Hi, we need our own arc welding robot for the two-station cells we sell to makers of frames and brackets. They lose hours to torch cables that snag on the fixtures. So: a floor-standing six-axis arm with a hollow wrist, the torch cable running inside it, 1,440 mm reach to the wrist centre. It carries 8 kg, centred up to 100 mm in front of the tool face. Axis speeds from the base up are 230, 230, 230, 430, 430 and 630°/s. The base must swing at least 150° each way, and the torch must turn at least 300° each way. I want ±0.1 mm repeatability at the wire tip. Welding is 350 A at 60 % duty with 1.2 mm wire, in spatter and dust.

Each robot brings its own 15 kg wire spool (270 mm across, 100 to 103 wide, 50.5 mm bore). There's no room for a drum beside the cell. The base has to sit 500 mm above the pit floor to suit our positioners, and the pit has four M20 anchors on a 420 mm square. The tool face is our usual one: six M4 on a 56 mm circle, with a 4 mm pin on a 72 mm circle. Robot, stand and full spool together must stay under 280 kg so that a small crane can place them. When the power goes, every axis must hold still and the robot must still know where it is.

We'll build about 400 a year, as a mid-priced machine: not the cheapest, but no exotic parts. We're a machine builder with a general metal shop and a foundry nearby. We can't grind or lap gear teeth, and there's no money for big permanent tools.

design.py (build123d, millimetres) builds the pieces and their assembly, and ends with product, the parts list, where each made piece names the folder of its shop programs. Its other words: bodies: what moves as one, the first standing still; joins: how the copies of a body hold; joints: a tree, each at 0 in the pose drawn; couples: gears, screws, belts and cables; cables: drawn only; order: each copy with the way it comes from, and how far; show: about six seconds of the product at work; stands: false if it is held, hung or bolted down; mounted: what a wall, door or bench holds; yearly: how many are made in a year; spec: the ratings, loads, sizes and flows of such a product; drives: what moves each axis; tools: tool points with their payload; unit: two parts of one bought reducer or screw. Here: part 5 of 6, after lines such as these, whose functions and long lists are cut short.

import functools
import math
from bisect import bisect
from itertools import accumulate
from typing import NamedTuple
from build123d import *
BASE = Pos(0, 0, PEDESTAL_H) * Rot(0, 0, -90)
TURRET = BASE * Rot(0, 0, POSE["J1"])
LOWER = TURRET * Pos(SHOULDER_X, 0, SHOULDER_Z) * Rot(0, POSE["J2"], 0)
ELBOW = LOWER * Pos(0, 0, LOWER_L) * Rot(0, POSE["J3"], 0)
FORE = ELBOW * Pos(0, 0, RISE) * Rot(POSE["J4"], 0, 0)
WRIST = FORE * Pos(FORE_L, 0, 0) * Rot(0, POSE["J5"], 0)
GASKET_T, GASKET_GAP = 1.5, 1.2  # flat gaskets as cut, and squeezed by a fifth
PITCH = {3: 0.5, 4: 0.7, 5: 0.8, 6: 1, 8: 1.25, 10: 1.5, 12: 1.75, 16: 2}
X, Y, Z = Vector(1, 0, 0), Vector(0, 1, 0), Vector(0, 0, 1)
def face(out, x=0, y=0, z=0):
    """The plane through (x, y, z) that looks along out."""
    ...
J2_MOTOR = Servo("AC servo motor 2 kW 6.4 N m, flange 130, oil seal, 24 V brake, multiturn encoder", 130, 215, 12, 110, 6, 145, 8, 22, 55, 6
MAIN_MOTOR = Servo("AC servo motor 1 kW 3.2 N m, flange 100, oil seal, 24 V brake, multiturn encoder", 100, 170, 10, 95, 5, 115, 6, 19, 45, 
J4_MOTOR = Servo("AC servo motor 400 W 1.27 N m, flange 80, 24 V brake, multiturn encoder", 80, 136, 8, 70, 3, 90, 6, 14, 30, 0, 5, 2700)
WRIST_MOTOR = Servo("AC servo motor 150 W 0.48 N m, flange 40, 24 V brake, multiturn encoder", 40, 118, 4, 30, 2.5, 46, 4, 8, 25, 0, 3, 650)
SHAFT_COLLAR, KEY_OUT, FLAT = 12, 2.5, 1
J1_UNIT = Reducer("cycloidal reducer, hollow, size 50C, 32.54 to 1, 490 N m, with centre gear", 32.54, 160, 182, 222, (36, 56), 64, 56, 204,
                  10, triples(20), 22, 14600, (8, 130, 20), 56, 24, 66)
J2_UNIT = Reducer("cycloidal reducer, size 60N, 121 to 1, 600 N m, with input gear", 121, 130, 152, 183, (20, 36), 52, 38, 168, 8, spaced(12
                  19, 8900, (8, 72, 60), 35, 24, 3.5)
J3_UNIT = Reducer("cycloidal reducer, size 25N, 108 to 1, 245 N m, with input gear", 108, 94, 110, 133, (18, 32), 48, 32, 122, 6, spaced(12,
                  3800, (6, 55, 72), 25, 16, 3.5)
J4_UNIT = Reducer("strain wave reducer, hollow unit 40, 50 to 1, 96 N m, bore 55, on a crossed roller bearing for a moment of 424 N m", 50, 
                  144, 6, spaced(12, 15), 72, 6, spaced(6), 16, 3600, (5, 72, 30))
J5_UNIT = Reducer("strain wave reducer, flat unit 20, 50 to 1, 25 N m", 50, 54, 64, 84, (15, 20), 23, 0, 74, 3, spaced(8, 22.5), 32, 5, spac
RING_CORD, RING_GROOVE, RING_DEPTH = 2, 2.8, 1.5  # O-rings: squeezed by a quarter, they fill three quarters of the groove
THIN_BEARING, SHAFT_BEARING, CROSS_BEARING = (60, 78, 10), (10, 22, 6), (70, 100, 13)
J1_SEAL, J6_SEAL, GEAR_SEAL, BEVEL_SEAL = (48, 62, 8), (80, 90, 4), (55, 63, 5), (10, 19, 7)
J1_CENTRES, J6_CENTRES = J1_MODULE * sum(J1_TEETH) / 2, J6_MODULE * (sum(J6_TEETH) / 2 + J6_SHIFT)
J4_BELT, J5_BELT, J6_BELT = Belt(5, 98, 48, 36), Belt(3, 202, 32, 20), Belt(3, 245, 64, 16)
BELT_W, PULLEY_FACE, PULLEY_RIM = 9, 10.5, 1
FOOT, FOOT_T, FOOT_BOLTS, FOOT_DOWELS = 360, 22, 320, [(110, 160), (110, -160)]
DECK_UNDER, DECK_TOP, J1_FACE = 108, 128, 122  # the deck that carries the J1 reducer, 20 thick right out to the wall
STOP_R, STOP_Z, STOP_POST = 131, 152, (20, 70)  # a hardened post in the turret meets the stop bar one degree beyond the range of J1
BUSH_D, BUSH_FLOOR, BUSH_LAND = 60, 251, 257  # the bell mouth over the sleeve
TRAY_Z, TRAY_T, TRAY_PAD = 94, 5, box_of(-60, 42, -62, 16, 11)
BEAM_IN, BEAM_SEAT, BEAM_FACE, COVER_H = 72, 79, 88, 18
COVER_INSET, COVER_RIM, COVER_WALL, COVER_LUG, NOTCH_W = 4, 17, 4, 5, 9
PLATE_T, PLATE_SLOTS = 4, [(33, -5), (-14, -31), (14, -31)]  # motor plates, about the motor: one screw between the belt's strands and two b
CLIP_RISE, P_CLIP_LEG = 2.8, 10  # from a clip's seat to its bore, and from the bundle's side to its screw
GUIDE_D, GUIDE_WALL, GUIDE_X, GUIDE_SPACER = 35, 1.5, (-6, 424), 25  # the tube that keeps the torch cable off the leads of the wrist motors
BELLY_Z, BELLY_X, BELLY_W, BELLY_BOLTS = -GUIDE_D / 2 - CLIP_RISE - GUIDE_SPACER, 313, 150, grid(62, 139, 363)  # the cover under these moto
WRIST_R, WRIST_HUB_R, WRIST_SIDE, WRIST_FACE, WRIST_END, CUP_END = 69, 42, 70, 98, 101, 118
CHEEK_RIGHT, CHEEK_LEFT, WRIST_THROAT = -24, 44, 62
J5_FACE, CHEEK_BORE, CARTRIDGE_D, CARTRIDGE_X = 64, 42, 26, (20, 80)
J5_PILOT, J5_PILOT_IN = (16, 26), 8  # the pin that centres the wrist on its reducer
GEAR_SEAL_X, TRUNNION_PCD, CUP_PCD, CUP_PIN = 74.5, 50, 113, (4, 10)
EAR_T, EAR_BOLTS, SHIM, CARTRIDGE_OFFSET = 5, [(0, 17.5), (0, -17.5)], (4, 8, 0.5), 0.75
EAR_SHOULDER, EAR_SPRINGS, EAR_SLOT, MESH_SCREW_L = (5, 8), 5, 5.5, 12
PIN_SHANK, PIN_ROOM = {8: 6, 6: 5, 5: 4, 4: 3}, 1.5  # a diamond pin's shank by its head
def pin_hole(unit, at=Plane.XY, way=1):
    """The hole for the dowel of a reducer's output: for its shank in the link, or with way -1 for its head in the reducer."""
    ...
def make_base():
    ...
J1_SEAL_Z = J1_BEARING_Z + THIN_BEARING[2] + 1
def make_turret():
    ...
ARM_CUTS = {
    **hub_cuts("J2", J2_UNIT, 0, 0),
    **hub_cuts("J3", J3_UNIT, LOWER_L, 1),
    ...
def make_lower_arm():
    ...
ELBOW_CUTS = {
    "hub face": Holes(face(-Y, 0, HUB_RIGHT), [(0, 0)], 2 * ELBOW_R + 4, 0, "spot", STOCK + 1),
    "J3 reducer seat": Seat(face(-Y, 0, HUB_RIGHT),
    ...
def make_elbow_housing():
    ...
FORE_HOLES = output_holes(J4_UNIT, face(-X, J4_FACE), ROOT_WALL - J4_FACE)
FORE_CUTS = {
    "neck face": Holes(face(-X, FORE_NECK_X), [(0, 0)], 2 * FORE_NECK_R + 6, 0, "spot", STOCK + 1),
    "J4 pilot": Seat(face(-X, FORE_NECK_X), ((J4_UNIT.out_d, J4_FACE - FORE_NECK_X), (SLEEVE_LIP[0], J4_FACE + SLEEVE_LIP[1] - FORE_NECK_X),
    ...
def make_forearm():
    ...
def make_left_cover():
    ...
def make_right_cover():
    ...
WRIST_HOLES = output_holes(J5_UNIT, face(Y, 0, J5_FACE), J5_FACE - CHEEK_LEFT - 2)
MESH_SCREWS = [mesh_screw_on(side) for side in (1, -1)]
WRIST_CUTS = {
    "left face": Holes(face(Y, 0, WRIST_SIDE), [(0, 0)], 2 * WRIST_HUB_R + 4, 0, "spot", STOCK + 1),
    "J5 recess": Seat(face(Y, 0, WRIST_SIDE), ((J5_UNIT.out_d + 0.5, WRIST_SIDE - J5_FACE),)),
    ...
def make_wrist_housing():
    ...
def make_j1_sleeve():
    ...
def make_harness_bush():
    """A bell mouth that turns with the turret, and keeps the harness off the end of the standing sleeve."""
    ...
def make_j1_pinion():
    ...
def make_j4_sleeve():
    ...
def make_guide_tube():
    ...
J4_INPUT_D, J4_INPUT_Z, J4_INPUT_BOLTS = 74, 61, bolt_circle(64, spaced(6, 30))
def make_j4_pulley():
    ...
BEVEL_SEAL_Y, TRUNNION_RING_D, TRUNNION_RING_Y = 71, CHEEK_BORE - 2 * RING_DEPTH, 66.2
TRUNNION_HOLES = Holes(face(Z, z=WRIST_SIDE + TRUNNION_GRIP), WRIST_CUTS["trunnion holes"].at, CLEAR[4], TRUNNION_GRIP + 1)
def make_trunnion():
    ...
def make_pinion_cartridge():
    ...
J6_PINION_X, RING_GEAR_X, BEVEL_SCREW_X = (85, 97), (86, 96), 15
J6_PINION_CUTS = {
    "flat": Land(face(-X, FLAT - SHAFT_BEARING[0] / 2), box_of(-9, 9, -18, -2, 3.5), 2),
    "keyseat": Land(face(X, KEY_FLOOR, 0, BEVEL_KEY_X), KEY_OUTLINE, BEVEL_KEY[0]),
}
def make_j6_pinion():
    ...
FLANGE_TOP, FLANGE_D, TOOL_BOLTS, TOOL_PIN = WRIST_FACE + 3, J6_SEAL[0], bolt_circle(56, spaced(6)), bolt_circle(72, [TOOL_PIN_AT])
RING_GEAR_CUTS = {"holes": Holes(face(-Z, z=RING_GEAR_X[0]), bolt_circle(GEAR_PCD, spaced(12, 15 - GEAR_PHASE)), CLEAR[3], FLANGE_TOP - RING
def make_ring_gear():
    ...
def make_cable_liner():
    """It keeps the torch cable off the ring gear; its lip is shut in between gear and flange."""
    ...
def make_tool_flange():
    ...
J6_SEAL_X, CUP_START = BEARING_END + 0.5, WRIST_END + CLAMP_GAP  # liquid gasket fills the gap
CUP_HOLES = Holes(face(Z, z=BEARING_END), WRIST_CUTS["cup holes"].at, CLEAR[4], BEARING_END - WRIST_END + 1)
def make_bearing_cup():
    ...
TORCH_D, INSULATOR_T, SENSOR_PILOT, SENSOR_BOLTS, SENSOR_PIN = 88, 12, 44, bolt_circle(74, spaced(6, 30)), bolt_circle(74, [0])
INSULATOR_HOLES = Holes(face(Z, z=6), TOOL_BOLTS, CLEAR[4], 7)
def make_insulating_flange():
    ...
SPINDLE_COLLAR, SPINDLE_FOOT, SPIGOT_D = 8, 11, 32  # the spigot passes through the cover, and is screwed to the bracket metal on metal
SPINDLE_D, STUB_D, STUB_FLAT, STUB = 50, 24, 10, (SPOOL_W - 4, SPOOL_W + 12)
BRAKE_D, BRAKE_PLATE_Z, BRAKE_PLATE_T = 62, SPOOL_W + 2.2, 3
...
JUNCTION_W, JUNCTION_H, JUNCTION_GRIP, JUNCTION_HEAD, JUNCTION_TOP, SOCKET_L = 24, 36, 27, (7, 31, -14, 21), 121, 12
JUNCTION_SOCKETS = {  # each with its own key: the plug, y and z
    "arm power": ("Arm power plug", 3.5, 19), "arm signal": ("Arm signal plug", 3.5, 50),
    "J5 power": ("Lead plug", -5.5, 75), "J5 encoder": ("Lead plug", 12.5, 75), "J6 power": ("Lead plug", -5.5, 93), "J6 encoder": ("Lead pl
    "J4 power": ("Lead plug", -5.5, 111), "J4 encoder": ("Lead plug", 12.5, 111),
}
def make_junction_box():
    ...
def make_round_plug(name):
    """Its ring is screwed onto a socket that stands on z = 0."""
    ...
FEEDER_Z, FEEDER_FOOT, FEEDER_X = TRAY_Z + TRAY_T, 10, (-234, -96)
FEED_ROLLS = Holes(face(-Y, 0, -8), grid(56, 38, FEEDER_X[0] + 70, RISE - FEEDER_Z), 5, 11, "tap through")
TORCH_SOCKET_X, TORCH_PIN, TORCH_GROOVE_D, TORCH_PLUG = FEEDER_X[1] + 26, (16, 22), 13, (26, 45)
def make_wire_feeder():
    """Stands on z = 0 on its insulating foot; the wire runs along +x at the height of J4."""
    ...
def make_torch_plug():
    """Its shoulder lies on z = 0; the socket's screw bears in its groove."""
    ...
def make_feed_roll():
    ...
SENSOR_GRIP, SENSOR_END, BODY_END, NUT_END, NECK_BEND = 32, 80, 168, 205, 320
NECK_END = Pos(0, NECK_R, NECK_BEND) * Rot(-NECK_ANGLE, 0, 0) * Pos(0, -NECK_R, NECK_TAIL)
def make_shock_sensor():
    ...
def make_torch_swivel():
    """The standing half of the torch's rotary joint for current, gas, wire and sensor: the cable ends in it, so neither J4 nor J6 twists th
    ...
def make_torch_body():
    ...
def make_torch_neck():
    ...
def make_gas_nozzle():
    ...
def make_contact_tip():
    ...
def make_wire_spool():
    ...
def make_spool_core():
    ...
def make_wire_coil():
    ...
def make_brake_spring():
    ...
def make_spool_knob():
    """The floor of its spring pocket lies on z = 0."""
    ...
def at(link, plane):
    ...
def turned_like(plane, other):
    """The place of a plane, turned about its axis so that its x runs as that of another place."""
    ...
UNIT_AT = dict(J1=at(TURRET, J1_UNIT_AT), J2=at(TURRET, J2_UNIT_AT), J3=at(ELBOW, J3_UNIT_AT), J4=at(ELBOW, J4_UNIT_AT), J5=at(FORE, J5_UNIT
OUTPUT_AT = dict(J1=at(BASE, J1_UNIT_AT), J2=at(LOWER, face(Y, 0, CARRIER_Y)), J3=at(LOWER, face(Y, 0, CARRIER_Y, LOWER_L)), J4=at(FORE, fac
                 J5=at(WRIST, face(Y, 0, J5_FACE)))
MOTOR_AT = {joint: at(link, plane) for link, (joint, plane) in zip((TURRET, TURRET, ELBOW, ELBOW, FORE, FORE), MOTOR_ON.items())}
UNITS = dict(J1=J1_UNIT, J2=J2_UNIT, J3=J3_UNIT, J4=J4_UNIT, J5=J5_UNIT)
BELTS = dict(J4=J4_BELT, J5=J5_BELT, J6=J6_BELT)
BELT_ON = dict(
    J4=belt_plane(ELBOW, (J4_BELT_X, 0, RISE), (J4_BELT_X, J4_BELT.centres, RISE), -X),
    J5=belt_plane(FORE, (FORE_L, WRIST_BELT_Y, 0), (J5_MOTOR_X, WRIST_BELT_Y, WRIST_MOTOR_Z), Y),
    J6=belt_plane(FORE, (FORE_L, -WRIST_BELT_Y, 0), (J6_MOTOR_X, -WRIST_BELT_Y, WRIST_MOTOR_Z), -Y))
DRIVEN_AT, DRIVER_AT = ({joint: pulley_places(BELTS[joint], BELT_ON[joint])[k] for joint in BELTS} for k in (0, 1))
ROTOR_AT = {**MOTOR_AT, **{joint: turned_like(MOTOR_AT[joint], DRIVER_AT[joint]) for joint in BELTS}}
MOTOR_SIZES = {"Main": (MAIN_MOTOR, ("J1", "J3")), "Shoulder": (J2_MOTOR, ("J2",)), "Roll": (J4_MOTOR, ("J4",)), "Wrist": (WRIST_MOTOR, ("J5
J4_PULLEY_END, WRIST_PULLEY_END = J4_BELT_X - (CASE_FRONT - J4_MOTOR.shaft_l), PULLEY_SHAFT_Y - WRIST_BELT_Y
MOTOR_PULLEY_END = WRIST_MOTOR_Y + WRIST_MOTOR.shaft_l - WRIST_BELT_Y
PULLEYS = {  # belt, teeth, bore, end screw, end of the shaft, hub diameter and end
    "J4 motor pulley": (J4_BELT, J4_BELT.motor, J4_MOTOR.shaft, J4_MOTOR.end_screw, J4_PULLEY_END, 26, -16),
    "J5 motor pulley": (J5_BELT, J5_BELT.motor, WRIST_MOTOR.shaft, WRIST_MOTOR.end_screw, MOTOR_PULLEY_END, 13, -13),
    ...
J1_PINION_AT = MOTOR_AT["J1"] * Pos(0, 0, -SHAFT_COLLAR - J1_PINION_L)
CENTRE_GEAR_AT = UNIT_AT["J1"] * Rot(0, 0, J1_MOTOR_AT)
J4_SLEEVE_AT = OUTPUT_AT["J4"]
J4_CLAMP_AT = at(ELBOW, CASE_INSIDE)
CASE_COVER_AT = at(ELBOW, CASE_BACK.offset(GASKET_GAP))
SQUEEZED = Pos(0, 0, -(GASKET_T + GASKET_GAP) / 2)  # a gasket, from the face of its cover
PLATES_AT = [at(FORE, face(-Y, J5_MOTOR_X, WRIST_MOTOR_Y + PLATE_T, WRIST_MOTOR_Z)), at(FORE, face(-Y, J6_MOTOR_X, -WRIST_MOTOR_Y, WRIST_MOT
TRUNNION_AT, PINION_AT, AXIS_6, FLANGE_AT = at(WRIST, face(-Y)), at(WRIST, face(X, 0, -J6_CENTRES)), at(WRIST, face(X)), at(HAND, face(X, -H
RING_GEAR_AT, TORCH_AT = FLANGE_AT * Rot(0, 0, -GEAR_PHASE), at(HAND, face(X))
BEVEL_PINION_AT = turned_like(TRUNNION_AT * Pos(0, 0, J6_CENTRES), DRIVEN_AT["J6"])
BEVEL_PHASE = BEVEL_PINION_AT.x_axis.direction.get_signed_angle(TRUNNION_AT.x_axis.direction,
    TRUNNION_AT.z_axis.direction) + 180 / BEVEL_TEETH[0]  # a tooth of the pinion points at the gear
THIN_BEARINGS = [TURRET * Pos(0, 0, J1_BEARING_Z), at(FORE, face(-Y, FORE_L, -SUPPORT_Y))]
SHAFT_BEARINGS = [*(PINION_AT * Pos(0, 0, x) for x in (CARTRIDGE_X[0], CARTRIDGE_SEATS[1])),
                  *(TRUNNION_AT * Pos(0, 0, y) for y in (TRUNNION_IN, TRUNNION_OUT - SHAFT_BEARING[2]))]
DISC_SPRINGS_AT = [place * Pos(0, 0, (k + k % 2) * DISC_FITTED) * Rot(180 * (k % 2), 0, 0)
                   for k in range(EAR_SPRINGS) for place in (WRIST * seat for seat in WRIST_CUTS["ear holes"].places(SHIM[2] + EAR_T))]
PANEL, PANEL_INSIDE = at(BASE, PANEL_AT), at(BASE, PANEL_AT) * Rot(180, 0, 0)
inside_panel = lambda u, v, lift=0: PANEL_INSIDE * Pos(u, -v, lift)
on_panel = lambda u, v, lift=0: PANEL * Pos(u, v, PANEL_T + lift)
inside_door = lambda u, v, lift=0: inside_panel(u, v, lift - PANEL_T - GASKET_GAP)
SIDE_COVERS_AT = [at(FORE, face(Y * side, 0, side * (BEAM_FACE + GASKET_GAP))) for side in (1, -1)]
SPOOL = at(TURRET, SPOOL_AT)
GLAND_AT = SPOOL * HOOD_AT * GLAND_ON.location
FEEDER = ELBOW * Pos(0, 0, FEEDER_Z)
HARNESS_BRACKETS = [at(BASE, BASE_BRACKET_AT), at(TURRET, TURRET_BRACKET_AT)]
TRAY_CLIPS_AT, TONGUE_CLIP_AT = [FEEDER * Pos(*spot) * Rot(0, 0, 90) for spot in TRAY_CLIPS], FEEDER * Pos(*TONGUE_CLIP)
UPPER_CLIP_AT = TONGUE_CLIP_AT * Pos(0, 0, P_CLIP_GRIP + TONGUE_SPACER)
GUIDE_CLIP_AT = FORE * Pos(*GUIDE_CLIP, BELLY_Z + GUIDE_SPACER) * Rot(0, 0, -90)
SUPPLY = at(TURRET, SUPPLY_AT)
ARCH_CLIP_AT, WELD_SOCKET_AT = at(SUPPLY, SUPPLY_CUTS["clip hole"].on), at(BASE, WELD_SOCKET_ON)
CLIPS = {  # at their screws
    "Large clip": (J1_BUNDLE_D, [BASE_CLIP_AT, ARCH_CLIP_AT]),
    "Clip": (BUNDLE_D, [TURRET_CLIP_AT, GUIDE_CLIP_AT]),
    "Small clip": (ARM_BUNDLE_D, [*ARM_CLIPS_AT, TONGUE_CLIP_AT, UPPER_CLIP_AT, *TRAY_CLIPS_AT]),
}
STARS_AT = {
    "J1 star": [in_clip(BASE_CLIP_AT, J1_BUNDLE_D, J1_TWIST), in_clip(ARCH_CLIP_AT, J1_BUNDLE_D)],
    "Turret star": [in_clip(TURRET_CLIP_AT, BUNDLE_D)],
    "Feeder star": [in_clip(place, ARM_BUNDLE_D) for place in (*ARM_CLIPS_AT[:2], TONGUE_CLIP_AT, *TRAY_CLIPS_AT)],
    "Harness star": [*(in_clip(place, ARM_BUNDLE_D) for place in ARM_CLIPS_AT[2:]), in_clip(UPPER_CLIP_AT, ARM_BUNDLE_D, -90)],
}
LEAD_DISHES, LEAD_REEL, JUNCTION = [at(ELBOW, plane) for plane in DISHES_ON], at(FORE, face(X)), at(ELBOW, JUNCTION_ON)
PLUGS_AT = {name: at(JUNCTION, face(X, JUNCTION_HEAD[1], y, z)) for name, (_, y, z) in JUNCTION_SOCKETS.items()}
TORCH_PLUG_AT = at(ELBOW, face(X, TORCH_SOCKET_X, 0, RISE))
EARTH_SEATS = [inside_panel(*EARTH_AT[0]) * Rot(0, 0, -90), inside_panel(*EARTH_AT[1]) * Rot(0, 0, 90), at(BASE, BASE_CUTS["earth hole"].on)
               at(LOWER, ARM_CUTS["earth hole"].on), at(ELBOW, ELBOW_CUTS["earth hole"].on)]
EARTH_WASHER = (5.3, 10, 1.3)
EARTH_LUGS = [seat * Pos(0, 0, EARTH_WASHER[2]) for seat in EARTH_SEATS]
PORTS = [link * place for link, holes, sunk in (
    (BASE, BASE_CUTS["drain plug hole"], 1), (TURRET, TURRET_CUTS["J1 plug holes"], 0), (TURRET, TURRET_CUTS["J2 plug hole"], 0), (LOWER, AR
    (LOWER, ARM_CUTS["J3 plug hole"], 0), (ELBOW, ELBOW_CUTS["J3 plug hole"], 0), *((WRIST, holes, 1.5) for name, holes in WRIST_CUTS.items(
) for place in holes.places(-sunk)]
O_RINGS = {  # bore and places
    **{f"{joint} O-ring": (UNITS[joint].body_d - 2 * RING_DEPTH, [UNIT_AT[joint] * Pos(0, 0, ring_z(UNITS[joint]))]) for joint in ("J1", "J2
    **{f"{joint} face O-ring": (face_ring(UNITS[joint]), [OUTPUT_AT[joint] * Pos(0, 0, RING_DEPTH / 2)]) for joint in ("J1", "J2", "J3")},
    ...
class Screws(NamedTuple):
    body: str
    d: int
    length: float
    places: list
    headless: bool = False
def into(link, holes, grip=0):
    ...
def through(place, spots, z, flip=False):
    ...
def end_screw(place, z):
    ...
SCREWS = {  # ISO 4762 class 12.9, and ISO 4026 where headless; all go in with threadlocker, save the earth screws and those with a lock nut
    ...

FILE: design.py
    "J3 case screw": Screws("elbow", 6, 25, into(ELBOW, ELBOW_CUTS["J3 case holes"], J3_UNIT.flange_t)),
    "J3 motor screw": Screws("elbow", 6, 20, into(ELBOW, ELBOW_CUTS["J3 motor holes"], MAIN_MOTOR.flange)),
    "J3 gear screw": Screws("J3 rotor", 6, 45, through(UNIT_AT["J3"], [(0, 0)], INPUT_SCREW_Z, True)),
    "Elbow guard screw": Screws("elbow", 5, 16, into(ELBOW, ELBOW_CUTS["guard holes"], J3_GUARD_T)),
    "Junction screw": Screws("elbow", 4, 35, into(ELBOW, ELBOW_CUTS["box holes"], JUNCTION_GRIP)),
    "Elbow earth screw": Screws("elbow", 5, 10, through(EARTH_LUGS[4], [(0, 0)], RING_TERMINAL_BARE_T)),
    "J4 case screw": Screws("elbow", 6, 25, into(ELBOW, ELBOW_CUTS["J4 case holes"], J4_UNIT.flange_t)),
    "J4 pulley screw": Screws("J4 input", 4, 25, through(DRIVEN_AT["J4"], J4_INPUT_BOLTS, 5)),
    "J4 motor screw": Screws("elbow", 6, 25, through(MOTOR_AT["J4"], J4_MOTOR.bolts, J4_MOTOR.flange)),
    "J4 shaft screw": Screws("J4 rotor", 5, 12, end_screw(DRIVER_AT["J4"], J4_PULLEY_END)),
    "Case cover screw": Screws("elbow", 4, 12, into(ELBOW, ELBOW_CUTS["cover holes"], GASKET_GAP + CASE_COVER.t)),
    "Tray screw": Screws("elbow", 6, 16, into(ELBOW, ELBOW_CUTS["tray holes"], TRAY_T)),
    "Tray clip screw": Screws("elbow", 6, 8, [place * Pos(0, 0, P_CLIP_GRIP) for place in TRAY_CLIPS_AT]),
    "Drum foot screw": Screws("elbow", 4, 6, through(FEEDER, DRUM_FEET, STAND_T)),
    "Drum screw": Screws("elbow", 4, 40, through(LEAD_DISHES[0], DRUM_BOLTS, DRUM_L + STAND_T)),
    "Torch plug screw": Screws("elbow", 6, 16, [at(TORCH_PLUG_AT, face(Y, 0, TORCH_GROOVE_D / 2 + 16, -TORCH_PIN[1] / 2))]),
    "Tongue screw": Screws("elbow", 6, 45, through(UPPER_CLIP_AT, [(0, 0)], P_CLIP_GRIP)),
    "Feed roll screw": Screws("elbow", 5, 20, into(FEEDER, FEED_ROLLS, 12)),
    "Feeder bolt": Screws("elbow", 10, 30, through(FEEDER, FEEDER_BOLTS, FEEDER_FOOT)),
    "J4 output screw": Screws("forearm", 6, 25, into(FORE, FORE_HOLES)),
    "J5 case screw": Screws("forearm", 3, 12, into(FORE, FORE_CUTS["J5 case holes"], J5_UNIT.flange_t)),
    "J5 motor screw": Screws("forearm", 4, 8, through(MOTOR_AT["J5"], WRIST_MOTOR.bolts, WRIST_MOTOR.flange)),
    "J6 motor screw": Screws("forearm", 4, 8, through(MOTOR_AT["J6"], WRIST_MOTOR.bolts, WRIST_MOTOR.flange)),
    "J5 plate screw": Screws("forearm", 4, 12, into(FORE, FORE_CUTS["left plate holes"], PLATE_T + PLATE_WASHER[2])),
    "J6 plate screw": Screws("forearm", 4, 12, into(FORE, FORE_CUTS["right plate holes"], PLATE_T + PLATE_WASHER[2])),
    "Motor cover screw": Screws("forearm", 4, 12, into(FORE, FORE_CUTS["belly holes"], BELLY_T)),
    "Reel screw": Screws("forearm", 4, 25, into(LEAD_REEL, REEL_BOLT)),
    "Guide clip screw": Screws("forearm", 6, 40, through(GUIDE_CLIP_AT, [(0, 0)], P_CLIP_GRIP)),
    "J5 shaft screw": Screws("J5 rotor", 3, 8, end_screw(DRIVER_AT["J5"], MOTOR_PULLEY_END)),
    "J6 shaft screw": Screws("J6 rotor", 3, 8, end_screw(DRIVER_AT["J6"], MOTOR_PULLEY_END)),
    "J5 pulley screw": Screws("J5 input", 4, 10, end_screw(DRIVEN_AT["J5"], WRIST_PULLEY_END)),
    "J6 pulley screw": Screws("J6 input", 4, 10, end_screw(DRIVEN_AT["J6"], WRIST_PULLEY_END)),
    "Left cover screw": Screws("forearm", 4, 12, into(FORE, FORE_CUTS["left cover holes"], GASKET_GAP + COVER_LUG)),
    "Right cover screw": Screws("forearm", 4, 12, into(FORE, FORE_CUTS["right cover holes"], GASKET_GAP + COVER_LUG)),
    "J5 output screw": Screws("wrist", 5, 25, into(WRIST, WRIST_HOLES)),
    "Trunnion screw": Screws("wrist", 4, 16, into(TRUNNION_AT, TRUNNION_HOLES)),
    "Mesh screw": Screws("wrist", 4, MESH_SCREW_L, [at(WRIST, on) for on in MESH_SCREWS], True),
    "Bevel screw": Screws("J6 pinion", 3, 5, [at(PINION_AT, face(-X, FLAT - SHAFT_BEARING[0] / 2 - 5, 0, BEVEL_SCREW_X))], True),
    "Cup screw": Screws("wrist", 4, 20, into(AXIS_6, CUP_HOLES)),
    "Ring gear screw": Screws("flange", 3, 20, into(RING_GEAR_AT, RING_GEAR_CUTS["holes"])),
    "Insulator screw": Screws("flange", 4, 12, into(TORCH_AT, INSULATOR_HOLES)),
    "Sensor screw": Screws("flange", 4, 40, through(TORCH_AT, SENSOR_BOLTS, INSULATOR_T + SENSOR_GRIP)),
}


def nuts_on(name, grip):
    """The places of the nuts on screws that clamp so much."""
    return [place * Pos(0, 0, -grip) * Rot(180, 0, 0) for place in SCREWS[name].places]


def fitted(name):
    screws = SCREWS[name]
    return many((make_set_screw if screws.headless else make_cap_screw)(screws.d, screws.length), screws.places)


def many(piece, places):
    return [place * piece for place in places]


def output_pin(joint):
    """The pilot centres a reducer's output, so its dowel only clocks it: the lands stand square to the radius."""
    d, _, angle = UNITS[joint].pin
    return into(OUTPUT_AT[joint], pin_hole(UNITS[joint]), -d)[0] * Rot(0, 0, angle) * make_diamond_pin(d)


def o_rings(name):
    bore, places = O_RINGS[name]
    return many(make_o_ring(bore), places)


def plugs(name):
    return many(make_round_plug(name), [PLUGS_AT[line] for line, (plug, *_) in JUNCTION_SOCKETS.items() if plug == name])


def stars(name):
    return many(make_cable_star(name), STARS_AT[name])


def clip_part(make, name):
    d, places = CLIPS[name]
    return many(make(d), [place * Pos(-d / 2 - P_CLIP_LEG, 0) for place in places])


def motor_part(make, size):
    motor, joints = MOTOR_SIZES[size]
    heights = (0.03 * motor.length, 0.73 * motor.length) if make is make_motor_bearing else (0,)
    return many(make(motor), [(ROTOR_AT if make is make_motor_rotor else MOTOR_AT)[joint] * Pos(0, 0, z) for joint in joints for z in heights])


def discs(joint):
    unit = UNITS[joint]
    return many(make_cycloid_disc(unit), [OUTPUT_AT[joint] * Pos(0, 0, unit.out_t + 0.5 + k * (disc_width(unit) + 0.5)) * Rot(0, 0, 120 * k) for k in (0, 1)])


def main_bearings(joint):
    unit = UNITS[joint]
    return many(make_cycloid_bearing(unit), [UNIT_AT[joint] * Pos(0, 0, z) for z in (12.5, races(unit)[2])])


if __name__ == "__main__":
    assembly = Compound(children=[
        Location() * make_pedestal_foot(),  # Pedestal foot-1
        Pos(0, 0, PEDESTAL_FOOT.t) * make_pedestal_column(),  # Pedestal column-1
        BASE * Pos(0, 0, -TOP_T) * make_pedestal_top(),  # Pedestal top-1
        BASE * make_base(),  # Base-1
        *many(make_dowel(12, 40), through(BASE, FOOT_DOWELS, -TOP_T)),  # Base dowel
        BASE * Pos(0, 0, STOP_Z) * make_stop_bar(),  # Stop bar-1
        TURRET * Pos(STOP_R, 0, STOP_Z) * make_dowel(*STOP_POST),  # Stop post-1
        output_pin("J1"),  # J1 dowel-1
        output_pin("J2"),  # J2 dowel-1
        output_pin("J3"),  # J3 dowel-1
        output_pin("J4"),  # J4 dowel-1
        output_pin("J5"),  # J5 dowel-1
        BASE * Pos(0, 0, DECK_UNDER) * make_j1_sleeve(),  # J1 sleeve-1
        *o_rings("Sleeve O-ring"),  # Sleeve O-ring
        *many(make_harness_bracket(), HARNESS_BRACKETS),  # Harness bracket
        *clip_part(make_p_clip_band, "Large clip"),  # Large clip band
        *clip_part(make_p_clip_liner, "Large clip"),  # Large clip liner
        PANEL * SQUEEZED * make_plate_gasket(),  # Plate gasket-1
        PANEL * make_connector_plate(),  # Connector plate-1
        on_panel(*POWER_SOCKET[:2]) * Rot(0, 0, 90) * make_heavy_socket(POWER_SOCKET),  # Power socket-1
        on_panel(*SIGNAL_SOCKET[:2]) * Rot(0, 0, 90) * make_heavy_socket(SIGNAL_SOCKET),  # Signal socket-1
        on_panel(*FEEDER_SOCKET) * make_feeder_socket(),  # Feeder socket-1
        on_panel(*GAS_SOCKET) * make_gas_coupling(),  # Gas coupling-1
        inside_panel(*GAS_SOCKET) * make_nut(12, 18, 6),  # Coupling nut-1
        on_panel(0, 0, GASKET_GAP) * SQUEEZED * make_door_gasket(),  # Door gasket-1
        on_panel(0, 0, GASKET_GAP) * make_battery_door(),  # Battery door-1
        *many(make_hexagon_standoff_standoff(), [inside_door(u, v) for u, v in STANDOFFS]),  # Standoff
        inside_door(*BOARD_AT, HEXAGON_STANDOFF_L) * make_battery_board(),  # Battery board-1
        inside_door(*BATTERY_AT) * make_battery_holder(),  # Battery holder-1
        inside_door(*BATTERY_AT, HOLDER_T) * make_battery_pack(),  # Battery pack-1
        *many(make_washer(*EARTH_WASHER), EARTH_SEATS),  # Earth washer

        *many(make_ring_terminal_bare_lug(), EARTH_LUGS),  # Earth lug
        *many(make_grease_plug(), PORTS),  # Grease plug
        TURRET * make_turret(),  # Turret-1
        TURRET * Pos(0, 0, BUSH_LAND) * make_harness_bush(),  # Harness bush-1
        SUPPLY * make_supply_bracket(),  # Supply bracket-1
        WELD_SOCKET_AT * make_welding_socket(),  # Welding socket-1
        TURRET * Pos(0, 0, J1_SEAL_Z + J1_SEAL[2]) * Rot(180, 0, 0) * make_shaft_seal_seal(),  # J1 seal-1
        *many(make_thin_bearing_outer(), THIN_BEARINGS),  # Thin bearing outer ring
        *many(make_thin_bearing_inner(), THIN_BEARINGS),  # Thin bearing inner ring
        UNIT_AT["J1"] * make_cycloid_case(J1_UNIT),  # J1 reducer case-1
        OUTPUT_AT["J1"] * make_cycloid_carrier(J1_UNIT),  # J1 reducer carrier-1
        *discs("J1"),  # J1 reducer disc
        *many(make_cycloid_crank(J1_UNIT), through(OUTPUT_AT["J1"], cranks(J1_UNIT), 0)),  # J1 reducer crank
        *main_bearings("J1"),  # J1 reducer bearing
        UNIT_AT["J1"] * make_cycloid_seal(J1_UNIT),  # J1 reducer seal-1
        *o_rings("J1 O-ring"),  # J1 O-ring
        *o_rings("J1 face O-ring"),  # J1 face O-ring
        UNIT_AT["J2"] * make_cycloid_case(J2_UNIT),  # J2 reducer case-1
        OUTPUT_AT["J2"] * make_cycloid_carrier(J2_UNIT),  # J2 reducer carrier-1
        *discs("J2"),  # J2 reducer disc
        *many(make_cycloid_crank(J2_UNIT), through(OUTPUT_AT["J2"], cranks(J2_UNIT), 0)),  # J2 reducer crank
        *main_bearings("J2"),  # J2 reducer bearing
        UNIT_AT["J2"] * make_cycloid_seal(J2_UNIT),  # J2 reducer seal-1
        *o_rings("J2 O-ring"),  # J2 O-ring
        *o_rings("J2 face O-ring"),  # J2 face O-ring
        UNIT_AT["J3"] * make_cycloid_case(J3_UNIT),  # J3 reducer case-1
        OUTPUT_AT["J3"] * make_cycloid_carrier(J3_UNIT),  # J3 reducer carrier-1
        *discs("J3"),  # J3 reducer disc
        *many(make_cycloid_crank(J3_UNIT), through(OUTPUT_AT["J3"], cranks(J3_UNIT), 0)),  # J3 reducer crank
        *main_bearings("J3"),  # J3 reducer bearing
        UNIT_AT["J3"] * make_cycloid_seal(J3_UNIT),  # J3 reducer seal-1
        *o_rings("J3 O-ring"),  # J3 O-ring
        *o_rings("J3 face O-ring"),  # J3 face O-ring
        CENTRE_GEAR_AT * make_centre_gear(),  # J1 input gear-1
        turned_like(UNIT_AT["J2"], MOTOR_AT["J2"]) * make_input_gear(J2_UNIT, J2_MOTOR),  # J2 input gear-1
        turned_like(UNIT_AT["J3"], MOTOR_AT["J3"]) * make_input_gear(J3_UNIT, MAIN_MOTOR),  # J3 input gear-1
        *motor_part(make_motor_housing, "Main"),  # Main motor housing
        *motor_part(make_motor_stator, "Main"),  # Main motor stator
        *motor_part(make_motor_rotor, "Main"),  # Main motor rotor
        *motor_part(make_motor_brake, "Main"),  # Main motor brake
        *motor_part(make_motor_encoder, "Main"),  # Main motor encoder
        *motor_part(make_motor_bearing, "Main"),  # Main motor bearing
        *motor_part(make_motor_housing, "Shoulder"),  # Shoulder motor housing
        *motor_part(make_motor_stator, "Shoulder"),  # Shoulder motor stator
        *motor_part(make_motor_rotor, "Shoulder"),  # Shoulder motor rotor
        *motor_part(make_motor_brake, "Shoulder"),  # Shoulder motor brake
        *motor_part(make_motor_encoder, "Shoulder"),  # Shoulder motor encoder
        *motor_part(make_motor_bearing, "Shoulder"),  # Shoulder motor bearing
        *motor_part(make_motor_housing, "Roll"),  # Roll motor housing
        *motor_part(make_motor_stator, "Roll"),  # Roll motor stator
        *motor_part(make_motor_rotor, "Roll"),  # Roll motor rotor
        *motor_part(make_motor_brake, "Roll"),  # Roll motor brake
        *motor_part(make_motor_encoder, "Roll"),  # Roll motor encoder
        *motor_part(make_motor_bearing, "Roll"),  # Roll motor bearing
        *motor_part(make_motor_housing, "Wrist"),  # Wrist motor housing
        *motor_part(make_motor_stator, "Wrist"),  # Wrist motor stator
        *motor_part(make_motor_rotor, "Wrist"),  # Wrist motor rotor
        *motor_part(make_motor_brake, "Wrist"),  # Wrist motor brake
        *motor_part(make_motor_encoder, "Wrist"),  # Wrist motor encoder
        *motor_part(make_motor_bearing, "Wrist"),  # Wrist motor bearing
        *o_rings("Main motor O-ring"),  # Main motor O-ring
        *o_rings("Shoulder motor O-ring"),  # Shoulder motor O-ring
        J1_PINION_AT * make_j1_pinion(),  # J1 pinion-1
        J1_PINION_AT * Pos(0, 0, -2) * make_washer(6.6, 22, 2),  # Pinion washer-1
        at(TURRET, J2_GUARD_AT) * make_shoulder_guard(),  # Shoulder guard-1
        at(TURRET, BRACKET_AT) * make_spool_bracket(),  # Spool bracket-1
        SPOOL * HOOD_AT * make_spool_cover(),  # Spool cover-1
        SPOOL * make_spool_spindle(),  # Spool spindle-1
        *many(make_washer(*HOOD_WASHER), through(SPOOL, HOOD_SCREWS, HOOD_T - SPINDLE_FOOT)),  # Spool cover washer
        *many(make_lock_nut(5), through(SPOOL, HOOD_SCREWS, -SPINDLE_FOOT - BRACKET_T, True)),  # Spool cover nut
        GLAND_AT * make_conduit_gland(),  # Conduit gland-1
        SPOOL * make_wire_spool(),  # Wire spool-1
        SPOOL * make_spool_core(),  # Spool core-1
        SPOOL * make_wire_coil(),  # Wire coil-1
        SPOOL * Pos(0, 0, BRAKE_PLATE_Z - 2.5) * make_washer(STUB_D + 0.5, BRAKE_D, 2.5),  # Brake washer-1
        SPOOL * Pos(0, 0, BRAKE_PLATE_Z) * make_brake_plate(),  # Brake plate-1
        SPOOL * Pos(0, 0, BRAKE_PLATE_Z + BRAKE_PLATE_T) * make_brake_spring(),  # Brake spring-1
        SPOOL * Pos(0, 0, BRAKE_PLATE_Z + BRAKE_PLATE_T + SPRING_FITTED) * make_spool_knob(),  # Spool knob-1
        LOWER * make_lower_arm(),  # Lower arm-1
        at(LOWER, ARM_CUTS["J2 output holes"].on) * make_shoulder_ring(),  # Shoulder ring-1
        at(LOWER, ARM_CUTS["J3 output holes"].on) * make_elbow_ring(),  # Elbow ring-1
        at(LOWER, ARM_CUTS["J2 cover holes"].on) * make_shoulder_cover(),  # Shoulder cover-1
        at(LOWER, ARM_CUTS["J3 cover holes"].on) * make_elbow_cover(),  # Elbow cover-1
        *clip_part(make_p_clip_band, "Clip"),  # Clip band
        *clip_part(make_p_clip_liner, "Clip"),  # Clip liner
        *clip_part(make_p_clip_band, "Small clip"),  # Small clip band
        *clip_part(make_p_clip_liner, "Small clip"),  # Small clip liner
        *stars("J1 star"),  # J1 star
        *stars("Turret star"),  # Turret star
        *stars("Feeder star"),  # Feeder star
        *stars("Harness star"),  # Harness star
        ELBOW * make_elbow_housing(),  # Elbow housing-1
        at(ELBOW, J3_GUARD_AT) * make_elbow_guard(),  # Elbow guard-1
        JUNCTION * make_junction_box(),  # Junction box-1
        *plugs("Arm power plug"),  # Arm power plug
        *plugs("Arm signal plug"),  # Arm signal plug
        *plugs("Lead plug"),  # Lead plug
        UNIT_AT["J4"] * make_j4_reducer_case(),  # J4 reducer case-1
        OUTPUT_AT["J4"] * make_j4_reducer_output(),  # J4 reducer output-1
        turned_like(UNIT_AT["J4"], DRIVEN_AT["J4"]) * make_j4_wave_generator(),  # J4 wave generator-1
        DRIVEN_AT["J4"] * make_j4_pulley(),  # J4 pulley-1
        DRIVER_AT["J4"] * make_pulley(*PULLEYS["J4 motor pulley"]),  # J4 motor pulley-1
        BELT_ON["J4"].location * make_belt(J4_BELT),  # J4 belt-1
        J4_CLAMP_AT * make_j4_clamp_plate(),  # J4 clamp plate-1
        CASE_COVER_AT * SQUEEZED * make_case_gasket(),  # Case gasket-1
        CASE_COVER_AT * make_case_cover(),  # Case cover-1
        CASE_COVER_AT * make_case_lid(),  # Case lid-1
        CASE_COVER_AT * make_v_ring(),  # J4 V-ring-1
        TONGUE_CLIP_AT * Pos(0, 0, P_CLIP_GRIP) * make_washer(*SPACER, TONGUE_SPACER),  # Tongue spacer-1
        at(ELBOW, TRAY_AT) * make_feeder_tray(),  # Feeder tray-1
        FEEDER * make_wire_feeder(),  # Wire feeder-1
        *many(make_feed_roll(), into(FEEDER, FEED_ROLLS)),  # Feed roll
        *many(make_grommet(GROMMET_D, TRAY_T), through(ELBOW, [WRIST_HOLE, J4_HOLE], TRAY_Z)),  # Grommet
        TORCH_PLUG_AT * make_torch_plug(),  # Torch plug-1
        FEEDER * Pos(*EYE_BOLT_AT) * make_eye_bolt(),  # Eye bolt-1
        through(FEEDER, [EYE_BOLT_AT], -TRAY_T, True)[0] * make_nut(8, 13, 6.8),  # Eye bolt nut-1
        *many(make_lead_dish(), LEAD_DISHES),  # Lead dish
        at(ELBOW, STAND_AT) * make_drum_stand(),  # Drum stand-1
        *many(make_lock_nut(4), nuts_on("Drum screw", DRUM_L + STAND_T)),  # Drum nut
        LEAD_REEL * make_lead_reel(),  # Lead reel-1
        nuts_on("Reel screw", REEL_BOLT.depth)[0] * make_lock_nut(4),  # Reel nut-1
        *many(make_lock_nut(10), through(FEEDER, FEEDER_BOLTS, -TRAY_T, True)),  # Feeder nut
        J4_SLEEVE_AT * make_j4_sleeve(),  # J4 sleeve-1
        FORE * make_forearm(),  # Forearm-1
        *many(make_motor_plate(), PLATES_AT),  # Motor plate
        *many(make_washer(*PLATE_WASHER), [place for side in ("left", "right") for place in into(FORE, FORE_CUTS[f"{side} plate holes"], PLATE_T)]),  # Plate washer
        at(FORE, face(X)) * make_guide_tube(),  # Guide tube-1
        *many(make_guide_bush(), [at(FORE, face(out, x)) for out, x in zip((-X, X), GUIDE_X)]),  # Guide bush
        at(FORE, face(X, TIE_X)) * make_lead_tie(),  # Lead tie-1
        FORE * Pos(BELLY_X, 0, BELLY_Z - BELLY_T) * make_motor_cover(),  # Motor cover-1
        at(FORE, face(X, BELLY_FRONT)) * make_grommet(GUIDE_HOLE, BELLY_T),  # Guide grommet-1
        GUIDE_CLIP_AT * Pos(0, 0, -GUIDE_SPACER) * make_washer(*SPACER, GUIDE_SPACER),  # Guide spacer-1
        GUIDE_CLIP_AT * Pos(0, 0, -GUIDE_SPACER - BELLY_T) * Rot(180, 0, 0) * make_lock_nut(6),  # Guide clip nut-1
        UNIT_AT["J5"] * make_j5_reducer_case(),  # J5 reducer case-1
        OUTPUT_AT["J5"] * make_j5_reducer_output(),  # J5 reducer output-1
        OUTPUT_AT["J5"] * Pos(0, 0, J5_PILOT_IN - J5_PILOT[1]) * make_dowel(*J5_PILOT),  # J5 pilot pin-1
        turned_like(UNIT_AT["J5"], DRIVEN_AT["J5"]) * make_j5_wave_generator(),  # J5 wave generator-1
        DRIVEN_AT["J5"] * make_pulley(*PULLEYS["J5 pulley"]),  # J5 pulley-1
        DRIVER_AT["J5"] * make_pulley(*PULLEYS["J5 motor pulley"]),  # J5 motor pulley-1
        BELT_ON["J5"].location * make_belt(J5_BELT),  # J5 belt-1
        DRIVEN_AT["J6"] * make_pulley(*PULLEYS["J6 pulley"]),  # J6 pulley-1
        DRIVER_AT["J6"] * make_pulley(*PULLEYS["J6 motor pulley"]),  # J6 motor pulley-1
        BELT_ON["J6"].location * make_belt(J6_BELT),  # J6 belt-1
        *many(make_side_gasket(), [at(FORE, face(-Y, 0, y)) * SQUEEZED for y in (BEAM_FACE, -BEAM_FACE - GASKET_GAP)]),  # Side gasket
        SIDE_COVERS_AT[0] * make_left_cover(),  # Left cover-1
        SIDE_COVERS_AT[1] * make_right_cover(),  # Right cover-1
        WRIST * make_wrist_housing(),  # Wrist housing-1
        at(WRIST, face(-Y, 0, CHEEK_RIGHT - 1.5)) * make_end_cap(),  # End cap-1
        TRUNNION_AT * make_trunnion(),  # Trunnion-1
        *o_rings("Trunnion O-ring"),  # Trunnion O-ring
        TRUNNION_AT * Pos(0, 0, BEVEL_SEAL_Y) * make_slim_seal(*BEVEL_SEAL),  # Bevel seal-1
        PINION_AT * Pos(0, CARTRIDGE_OFFSET) * make_pinion_cartridge(),  # Pinion cartridge-1
        *many(make_washer(*SHIM), into(WRIST, WRIST_CUTS["ear holes"])),  # Cartridge shim
        *many(make_disc_spring(), DISC_SPRINGS_AT),  # Cartridge spring
        *many(make_shoulder_screw(), into(WRIST, WRIST_CUTS["ear holes"], SHIM[2])),  # Cartridge screw
        *many(make_shaft_bearing_outer(), SHAFT_BEARINGS),  # Shaft bearing outer ring
        *many(make_shaft_bearing_inner(), SHAFT_BEARINGS),  # Shaft bearing inner ring
        BEVEL_PINION_AT * make_bevel_pinion(BEVEL_PHASE),  # Bevel pinion-1
        PINION_AT * make_bevel_gear(),  # Bevel gear-1
        at(PINION_AT, J6_PINION_CUTS["keyseat"].on) * Rot(0, 0, 90) * make_bevel_key(),  # Bevel key-1
        PINION_AT * make_j6_pinion(),  # J6 pinion-1
        AXIS_6 * make_bearing_cup(),  # Bearing cup-1
        into(WRIST, WRIST_CUTS["cup pin hole"], -CUP_PIN[1] / 2)[0] * make_dowel(*CUP_PIN),  # Cup dowel-1
        AXIS_6 * Pos(0, 0, J6_SEAL_X) * make_slim_seal(*J6_SEAL),  # J6 seal-1
        AXIS_6 * Pos(0, 0, GEAR_SEAL_X + GEAR_SEAL[2]) * Rot(180, 0, 0) * make_slim_seal(*GEAR_SEAL),  # Gear seal-1
        AXIS_6 * Pos(0, 0, WRIST_FACE) * make_cross_bearing_outer(),  # Cross bearing outer ring-1
        AXIS_6 * Pos(0, 0, WRIST_FACE) * make_cross_bearing_inner(),  # Cross bearing inner ring-1
        RING_GEAR_AT * make_ring_gear(),  # Ring gear-1
        RING_GEAR_AT * make_cable_liner(),  # Cable liner-1
        FLANGE_AT * make_tool_flange(),  # Tool flange-1
        TORCH_AT * Pos(*TOOL_PIN[0], -4) * make_dowel(4, 10),  # Tool pin-1
        TORCH_AT * make_insulating_flange(),  # Insulating flange-1
        TORCH_AT * make_shock_sensor(),  # Shock sensor-1
        TORCH_AT * make_torch_swivel(),  # Torch swivel-1
        TORCH_AT * make_torch_body(),  # Torch body-1
        TORCH_AT * make_torch_neck(),  # Torch neck-1
        TORCH_AT * NECK_END * make_gas_nozzle(),  # Gas nozzle-1
        TORCH_AT * NECK_END * make_contact_tip(),  # Contact tip-1
        *fitted("Base bolt"),  # Base bolt
        *fitted("J1 output screw"),  # J1 output screw
        *fitted("J1 sleeve screw"),  # J1 sleeve screw
        *fitted("Base bracket screw"),  # Base bracket screw
        *fitted("Base clip screw"),  # Base clip screw
        *fitted("Base earth screw"),  # Base earth screw
        *fitted("Plate screw"),  # Plate screw
        *fitted("Socket screw"),  # Socket screw
        *fitted("Feeder socket screw"),  # Feeder socket screw
        *fitted("Earth screw"),  # Earth screw
        *fitted("Door screw"),  # Door screw
        *fitted("Standoff screw"),  # Standoff screw
        *fitted("Board screw"),  # Board screw
        *fitted("Holder screw"),  # Holder screw
        *fitted("J1 case screw"),  # J1 case screw
        *fitted("J1 stop screw"),  # J1 stop screw
        *fitted("J1 motor screw"),  # J1 motor screw
        *fitted("J1 pinion screw"),  # J1 pinion screw
        *fitted("Turret bracket screw"),  # Turret bracket screw
        *fitted("Turret clip screw"),  # Turret clip screw
        *fitted("Supply bracket screw"),  # Supply bracket screw
        *fitted("Arch clip screw"),  # Arch clip screw
        *fitted("Welding socket screw"),  # Welding socket screw
        *fitted("J2 case screw"),  # J2 case screw
        *fitted("J2 motor screw"),  # J2 motor screw
        *fitted("J2 gear screw"),  # J2 gear screw
        *fitted("Shoulder guard screw"),  # Shoulder guard screw
        *fitted("Bracket screw"),  # Bracket screw
        *fitted("Spindle screw"),  # Spindle screw
        *fitted("Spool cover screw"),  # Spool cover screw
        *fitted("J2 output screw"),  # J2 output screw
        *fitted("J3 output screw"),  # J3 output screw
        *fitted("Arm earth screw"),  # Arm earth screw
        *fitted("Hub cover screw"),  # Hub cover screw
        *fitted("Clip screw"),  # Clip screw
        *fitted("J3 case screw"),  # J3 case screw
        *fitted("J3 motor screw"),  # J3 motor screw
        *fitted("J3 gear screw"),  # J3 gear screw
        *fitted("Elbow guard screw"),  # Elbow guard screw
        *fitted("Junction screw"),  # Junction screw
        *fitted("J4 case screw"),  # J4 case screw
        *fitted("J4 pulley screw"),  # J4 pulley screw
        *fitted("J4 motor screw"),  # J4 motor screw
        *fitted("J4 shaft screw"),  # J4 shaft screw
        *fitted("Case cover screw"),  # Case cover screw
        *fitted("Tray screw"),  # Tray screw
        *fitted("Tray clip screw"),  # Tray clip screw
        *fitted("Tongue screw"),  # Tongue screw
        *fitted("Drum foot screw"),  # Drum foot screw
        *fitted("Drum screw"),  # Drum screw
        *fitted("Torch plug screw"),  # Torch plug screw
        *fitted("Elbow earth screw"),  # Elbow earth screw
        *fitted("Reel screw"),  # Reel screw
        *fitted("Feed roll screw"),  # Feed roll screw
        *fitted("Feeder bolt"),  # Feeder bolt
        *fitted("J4 output screw"),  # J4 output screw
        *fitted("J5 case screw"),  # J5 case screw
        *fitted("J5 motor screw"),  # J5 motor screw
        *fitted("J6 motor screw"),  # J6 motor screw
        *fitted("J5 plate screw"),  # J5 plate screw
        *fitted("J6 plate screw"),  # J6 plate screw
        *fitted("Motor cover screw"),  # Motor cover screw
        *fitted("Guide clip screw"),  # Guide clip screw
        *fitted("J5 shaft screw"),  # J5 shaft screw
        *fitted("J6 shaft screw"),  # J6 shaft screw
        *fitted("J5 pulley screw"),  # J5 pulley screw
        *fitted("J6 pulley screw"),  # J6 pulley screw
        *fitted("Left cover screw"),  # Left cover screw
        *fitted("Right cover screw"),  # Right cover screw
        *fitted("J5 output screw"),  # J5 output screw
        *fitted("Trunnion screw"),  # Trunnion screw
        *fitted("Mesh screw"),  # Mesh screw
        *fitted("Bevel screw"),  # Bevel screw
        *fitted("Cup screw"),  # Cup screw
        *fitted("Ring gear screw"),  # Ring gear screw
        *fitted("Insulator screw"),  # Insulator screw
        *fitted("Sensor screw"),  # Sensor screw
    ])


# ---------------------------------------------------------------- the product
WHITE, BLACK, DARK = "#ecebe6 paint", "black paint", "#2b333b paint"
STEEL, STRONG_STEEL, GEAR_STEEL = "mild steel S235", "structural steel S355", "case-hardening steel 16MnCr5"
ALUMINIUM, SHEET_AL, NBR = "aluminium 6061-T6", "aluminium 5052-H32", "rubber NBR"
CAST_AL = "aluminium A356"
MADE = {
    "Pedestal foot": (STEEL, DARK), "Pedestal column": (STEEL, DARK), "Pedestal top": (STEEL, DARK),
    "Base": ("cast iron", WHITE), "Turret": (CAST_AL, WHITE), "Lower arm": (CAST_AL, WHITE), "Elbow housing": (CAST_AL, WHITE), "Forearm": (CAST_AL, WHITE),
    "Left cover": (CAST_AL, WHITE), "Right cover": (CAST_AL, WHITE), "Wrist housing": (CAST_AL, WHITE), "Bearing cup": (ALUMINIUM, WHITE),
    "J1 sleeve": (ALUMINIUM, "grey anodised aluminium"), "J4 sleeve": (ALUMINIUM, "grey anodised aluminium"), "J4 pulley": (ALUMINIUM, "aluminium"),
    "Spool spindle": (ALUMINIUM, "aluminium"),
    "J1 pinion": (GEAR_STEEL, "steel"), "J6 pinion": (GEAR_STEEL, "steel"), "Ring gear": (GEAR_STEEL, "steel"),
    "Trunnion": ("steel C45", "steel"), "Pinion cartridge": ("steel C45", "steel"), "Tool flange": ("steel C45", "blackened steel"),
    "Insulating flange": ("phenolic laminate", "black plastic"),
    "Connector plate": (STEEL, WHITE), "Shoulder cover": (SHEET_AL, WHITE), "Elbow cover": (SHEET_AL, WHITE), "Case cover": (SHEET_AL, WHITE),
    "Plate gasket": (NBR, "black rubber"), "Case gasket": (NBR, "black rubber"), "Side gasket": (NBR, "black rubber"),
    "J4 clamp plate": (STEEL, "zinc steel"), "Motor plate": (STEEL, "zinc steel"), "Shoulder guard": (STRONG_STEEL, "#9a9597 paint"), "Elbow guard": (STRONG_STEEL, WHITE),
    "Feeder tray": (STEEL, "#59616b paint"), "Spool bracket": (STRONG_STEEL, BLACK), "Spool cover": ("PC", "clear"), "Cable liner": ("acetal (POM)", "black plastic"),
    "Battery board": ("FR4", "green"), "Battery door": (STEEL, WHITE), "Door gasket": (NBR, "black rubber"), "Case lid": (SHEET_AL, WHITE),
    "Harness bracket": (STRONG_STEEL, BLACK), "Supply bracket": (STRONG_STEEL, BLACK), "Harness bush": ("acetal (POM)", "black plastic"),
    "Stop bar": (STEEL, "zinc steel"), "Brake plate": (STEEL, "zinc steel"), "Shoulder ring": (STRONG_STEEL, "blackened steel"),
    "Elbow ring": (STRONG_STEEL, "blackened steel"), "Motor cover": (SHEET_AL, WHITE), "Guide tube": (ALUMINIUM, "grey anodised aluminium"),
    "Lead dish": ("PA6", "black plastic"), "Drum stand": (STEEL, "zinc steel"), "Lead reel": ("PA12", "black plastic"),
}


def bought(name, material, finish, grams, *threads, **more):
    return {"bought": name, "material": material, "finish": finish, "grams": round(grams, 2), **({"threads": list(threads)} if threads else {}), **more}


def thread(d, start, end, male=False, fine=0):
    return {"male": male, "d": d, "pitch": fine or PITCH[d], "from": list(start), "to": list(end)}


def threads_of(holes):
    return [thread(holes.d, place.position, (place * Pos(0, 0, -holes.depth)).position) for place in holes.places()]


def end_thread(d, end, way):
    return thread(d, (0, 0, end), (0, 0, end - way * end_hole(d)))


def motor_pieces(size, motor):
    return {
        f"{size} motor housing": bought(motor.name, "aluminium", BLACK, 0.3 * motor.grams),
        f"{size} motor stator": bought(motor.name, "electrical steel and copper", "copper", 0.33 * motor.grams),
        f"{size} motor rotor": bought(motor.name, "steel and magnets", "bright steel", 0.19 * motor.grams, end_thread(motor.end_screw, -motor.shaft_l, -1)),
        f"{size} motor brake": bought(motor.name, "steel", "zinc steel", 0.14 * motor.grams),
        f"{size} motor encoder": bought(motor.name, "plastic", "green plastic", 0.015 * motor.grams),
        f"{size} motor bearing": bought(motor.name, "bearing steel", "ground steel", 0.0125 * motor.grams),
    }


def cycloid_pieces(joint):
    unit = UNITS[joint]
    return {
        f"{joint} reducer case": bought(unit.name, "alloy steel", "blackened steel", 0.3 * unit.grams),
        f"{joint} reducer carrier": bought(unit.name, "alloy steel", "grey steel", 0.38 * unit.grams, *threads_of(output_threads(unit))),
        f"{joint} reducer disc": bought(unit.name, "bearing steel", "bright steel", 0.07 * unit.grams),
        f"{joint} reducer crank": bought(unit.name, "alloy steel", "bright steel", 0.022 * unit.grams),
        f"{joint} reducer bearing": bought(unit.name, "bearing steel", "ground steel", 0.015 * unit.grams),
        f"{joint} reducer seal": bought(unit.name, "rubber", "brown rubber", 0.001 * unit.grams),
        f"{joint} input gear": bought(unit.name, "alloy steel", "bright steel", 2300 if joint == "J1" else 0.03 * unit.grams),
    }


TORCH_NAME = "robot welding torch 350 A, 22 degree neck, with shock sensor and endless rotary joint"
FEEDER_NAME = "four-roll wire feeder 24 V with speed encoder and gas valve, insulated"
SPOOL_NAME = "spool D270 of welding wire ER70S-6 1.2 mm, 15 kg"
THIN_NAME, CROSS_NAME = "thin section bearing 60 x 78 x 10, radial, sealed, C3, 11.4 kN", "crossed roller bearing 70 x 100 x 13, split outer ring, 27.7 kN"
SHAFT_NAME = "deep groove ball bearing 6900-2RS, 10 x 22 x 6, sealed on both sides, 2.7 kN"
BOUGHT = {
    **{name: piece for size, (motor, _) in MOTOR_SIZES.items() for name, piece in motor_pieces(size, motor).items()},
    **{name: piece for joint in ("J1", "J2", "J3") for name, piece in cycloid_pieces(joint).items()},
    **{f"{joint} reducer case": bought(UNITS[joint].name, "alloy steel", "grey steel", 0.55 * UNITS[joint].grams) for joint in ("J4", "J5")},
    **{f"{joint} reducer output": bought(UNITS[joint].name, "bearing steel", "bright steel", 0.28 * UNITS[joint].grams, *threads_of(output_threads(UNITS[joint])))
       for joint in ("J4", "J5")},

    "J4 wave generator": bought(J4_UNIT.name, "alloy steel", "bright steel", 0.17 * J4_UNIT.grams, *threads_of(J4_INPUT_THREADS)),
    "J5 wave generator": bought(J5_UNIT.name, "alloy steel", "bright steel", 0.17 * J5_UNIT.grams, end_thread(4, PULLEY_SHAFT_Y - J5_FACE, 1)),
    **{f"{joint} belt": bought(belt.name, "rubber", "black rubber", 0.007 * belt.pitch ** 2 * belt.teeth, flexible=True) for joint, belt in BELTS.items()},
    **{name: {"bought": f"ORING {bore:g}x{RING_CORD}"} for name, (bore, _) in O_RINGS.items()},
    **{f"{name} {part}": bought(f"pipe clip with long legs for a {d} mm bundle, rubber-lined, M6", material, finish, grams * d, **more) for name, (d, _) in CLIPS.items()
       for part, material, finish, grams, more in (("band", "zinc steel", "zinc steel", 0.55, {}), ("liner", "rubber", "black rubber", 0.135, {"flexible": True}))},
    # pulleys and bevel gears are catalogue wheels whose bores and shaft ends the supplier finishes to order
    **{name: bought(f"timing pulley HTD {belt.pitch}M, {teeth} teeth, {BELT_W} mm belt, D bore {bore}", "aluminium 6061", "aluminium", 0.1 * belt.radius(teeth) ** 2)
       for name, (belt, teeth, bore, *_) in PULLEYS.items()},
    "Bevel pinion": bought("bevel pinion shaft, module 1, 15 teeth, journal 10 k5, hardened, lapped in pairs", "alloy steel", "bright steel", 24,
                           end_thread(4, PULLEY_SHAFT_Y - J6_CENTRES, 1)),
    "Bevel gear": bought("bevel gear, module 1, 30 teeth, bore 10 with keyway, hardened, lapped in pairs", "alloy steel", "bright steel", 28,
                         thread(3, (-5, 0, BEVEL_SCREW_X), (-8.5, 0, BEVEL_SCREW_X))),
    "Thin bearing outer ring": bought(THIN_NAME, "bearing steel", "ground steel", 49), "Thin bearing inner ring": bought(THIN_NAME, "bearing steel", "ground steel", 55),
    "Cross bearing outer ring": bought(CROSS_NAME, "bearing steel", "ground steel", 200),
    "Cross bearing inner ring": bought(CROSS_NAME, "bearing steel", "ground steel", 150),
    "Shaft bearing outer ring": bought(SHAFT_NAME, "bearing steel", "ground steel", 6.5), "Shaft bearing inner ring": bought(SHAFT_NAME, "bearing steel", "ground steel", 3),
    "Bevel seal": bought("rotary shaft seal 10 x 19 x 7, type A, nbr", "rubber", "black rubber", 2),
    "Cartridge screw": bought("shoulder screw {} x {}, M4, 12.9".format(*EAR_SHOULDER), "alloy steel", "blackened steel", 3.7,
                              thread(4, (0, 0, -SHOULDER_SCREW_NECK[1]), (0, 0, -SHOULDER_SCREW_B), True)),
    "Cartridge spring": bought("disc spring DIN 2093 A, 10 x 5.2 x 0.5, 325 N", "spring steel 51CrV4", "blackened steel", 0.22, flexible=True),
    "Cup dowel": {"bought": "ISO2338 {}x{}".format(*CUP_PIN)}, "J5 pilot pin": {"bought": "ISO2338 {}x{}".format(*J5_PILOT)},
    "Bevel key": bought("parallel key DIN6885 A 3 x 3 x 10, steel C45", "steel C45", "bright steel", 0.7),
    "Grease plug": bought("taper screw plug DIN906 M10x1, steel, hexagon socket 5", STEEL, "blackened steel", 3.9, thread(10, (0, 0, 0), (0, 0, -PLUG_L), True, 1)),
    "Gear seal": bought("rotary shaft seal 55 x 63 x 5, slim, nbr", "rubber", "black rubber", 6),
    "J4 V-ring": bought("V-ring VA-55, nbr, for shafts of 53 to 58", "rubber", "black rubber", 5),
    "J1 seal": bought("rotary shaft seal 48 x 62 x 8, type A, nbr", "rubber", "black rubber", 21),
    "J6 seal": bought("rotary shaft seal 80 x 90 x 4, slim, nbr", "rubber", "black rubber", 9),
    "End cap": bought("sealing end cap 42 x 4, nbr on steel", "rubber", "black rubber", 8),
    "Stop post": bought("hardened dowel pin 20 m6 x 70, steel, ISO 8734", "bearing steel", "ground steel", 172),
    **{f"{joint} dowel": bought(f"diamond locating pin, head {d} f7 x {d + PIN_ROOM - DIAMOND_GAP:g}, shank {PIN_SHANK[d]} p6 x {d}, hardened and ground",
                                "bearing steel", "ground steel", 0.008 * d ** 3) for joint, unit in UNITS.items() for d in unit.pin[:1]},
    "Plate washer": {"bought": "ISO7089 M4"}, "Cartridge shim": bought("shim ring 4 x 8 x 0.5, steel, DIN 988", "steel", "bright steel", 0.15),
    **{f"{name} spacer": bought(f"round spacer 6.4 x 12 x {length}, steel", "steel", "zinc steel", 0.635 * length)
       for name, length in (("Tongue", TONGUE_SPACER), ("Guide", GUIDE_SPACER))},
    "Lead tie": bought("cable tie 4.8 x 200, nylon", "PA6", "black plastic", 1.2, flexible=True),
    "Base dowel": {"bought": "ISO2338 12x40"}, "Tool pin": {"bought": "ISO2338 4x10"}, "Spool cover nut": {"bought": "ISO7040 M5"},
    "Guide clip nut": {"bought": "ISO7040 M6"},
    "Pinion washer": bought("large washer 6.6 x 22 x 2", "steel", "zinc steel", 5), "Feeder nut": {"bought": "ISO7040 M10"}, "Coupling nut": {"bought": "ISO4035 M12"},
    "Standoff": bought("hexagon standoff M3 x 10, female-female, 5.5 across flats, brass", "brass", "brass", 1.76,
                       *(thread(3, (0, 0, end), (0, 0, HEXAGON_STANDOFF_L / 2)) for end in (0, HEXAGON_STANDOFF_L))),
    "Conduit gland": bought("cable gland M20 x 1.5, thread 15 long, cable 7 to 13 mm, brass, nickel-plated", "brass", "nickel", 45,
                            thread(20, (0, 0, 0), (0, 0, -GLAND_THREAD), True, 1.5)),
    "Spool cover washer": bought("large washer ISO7093 M5, 5.3 x 15 x 1, steel", "steel", "zinc steel", 1.2),
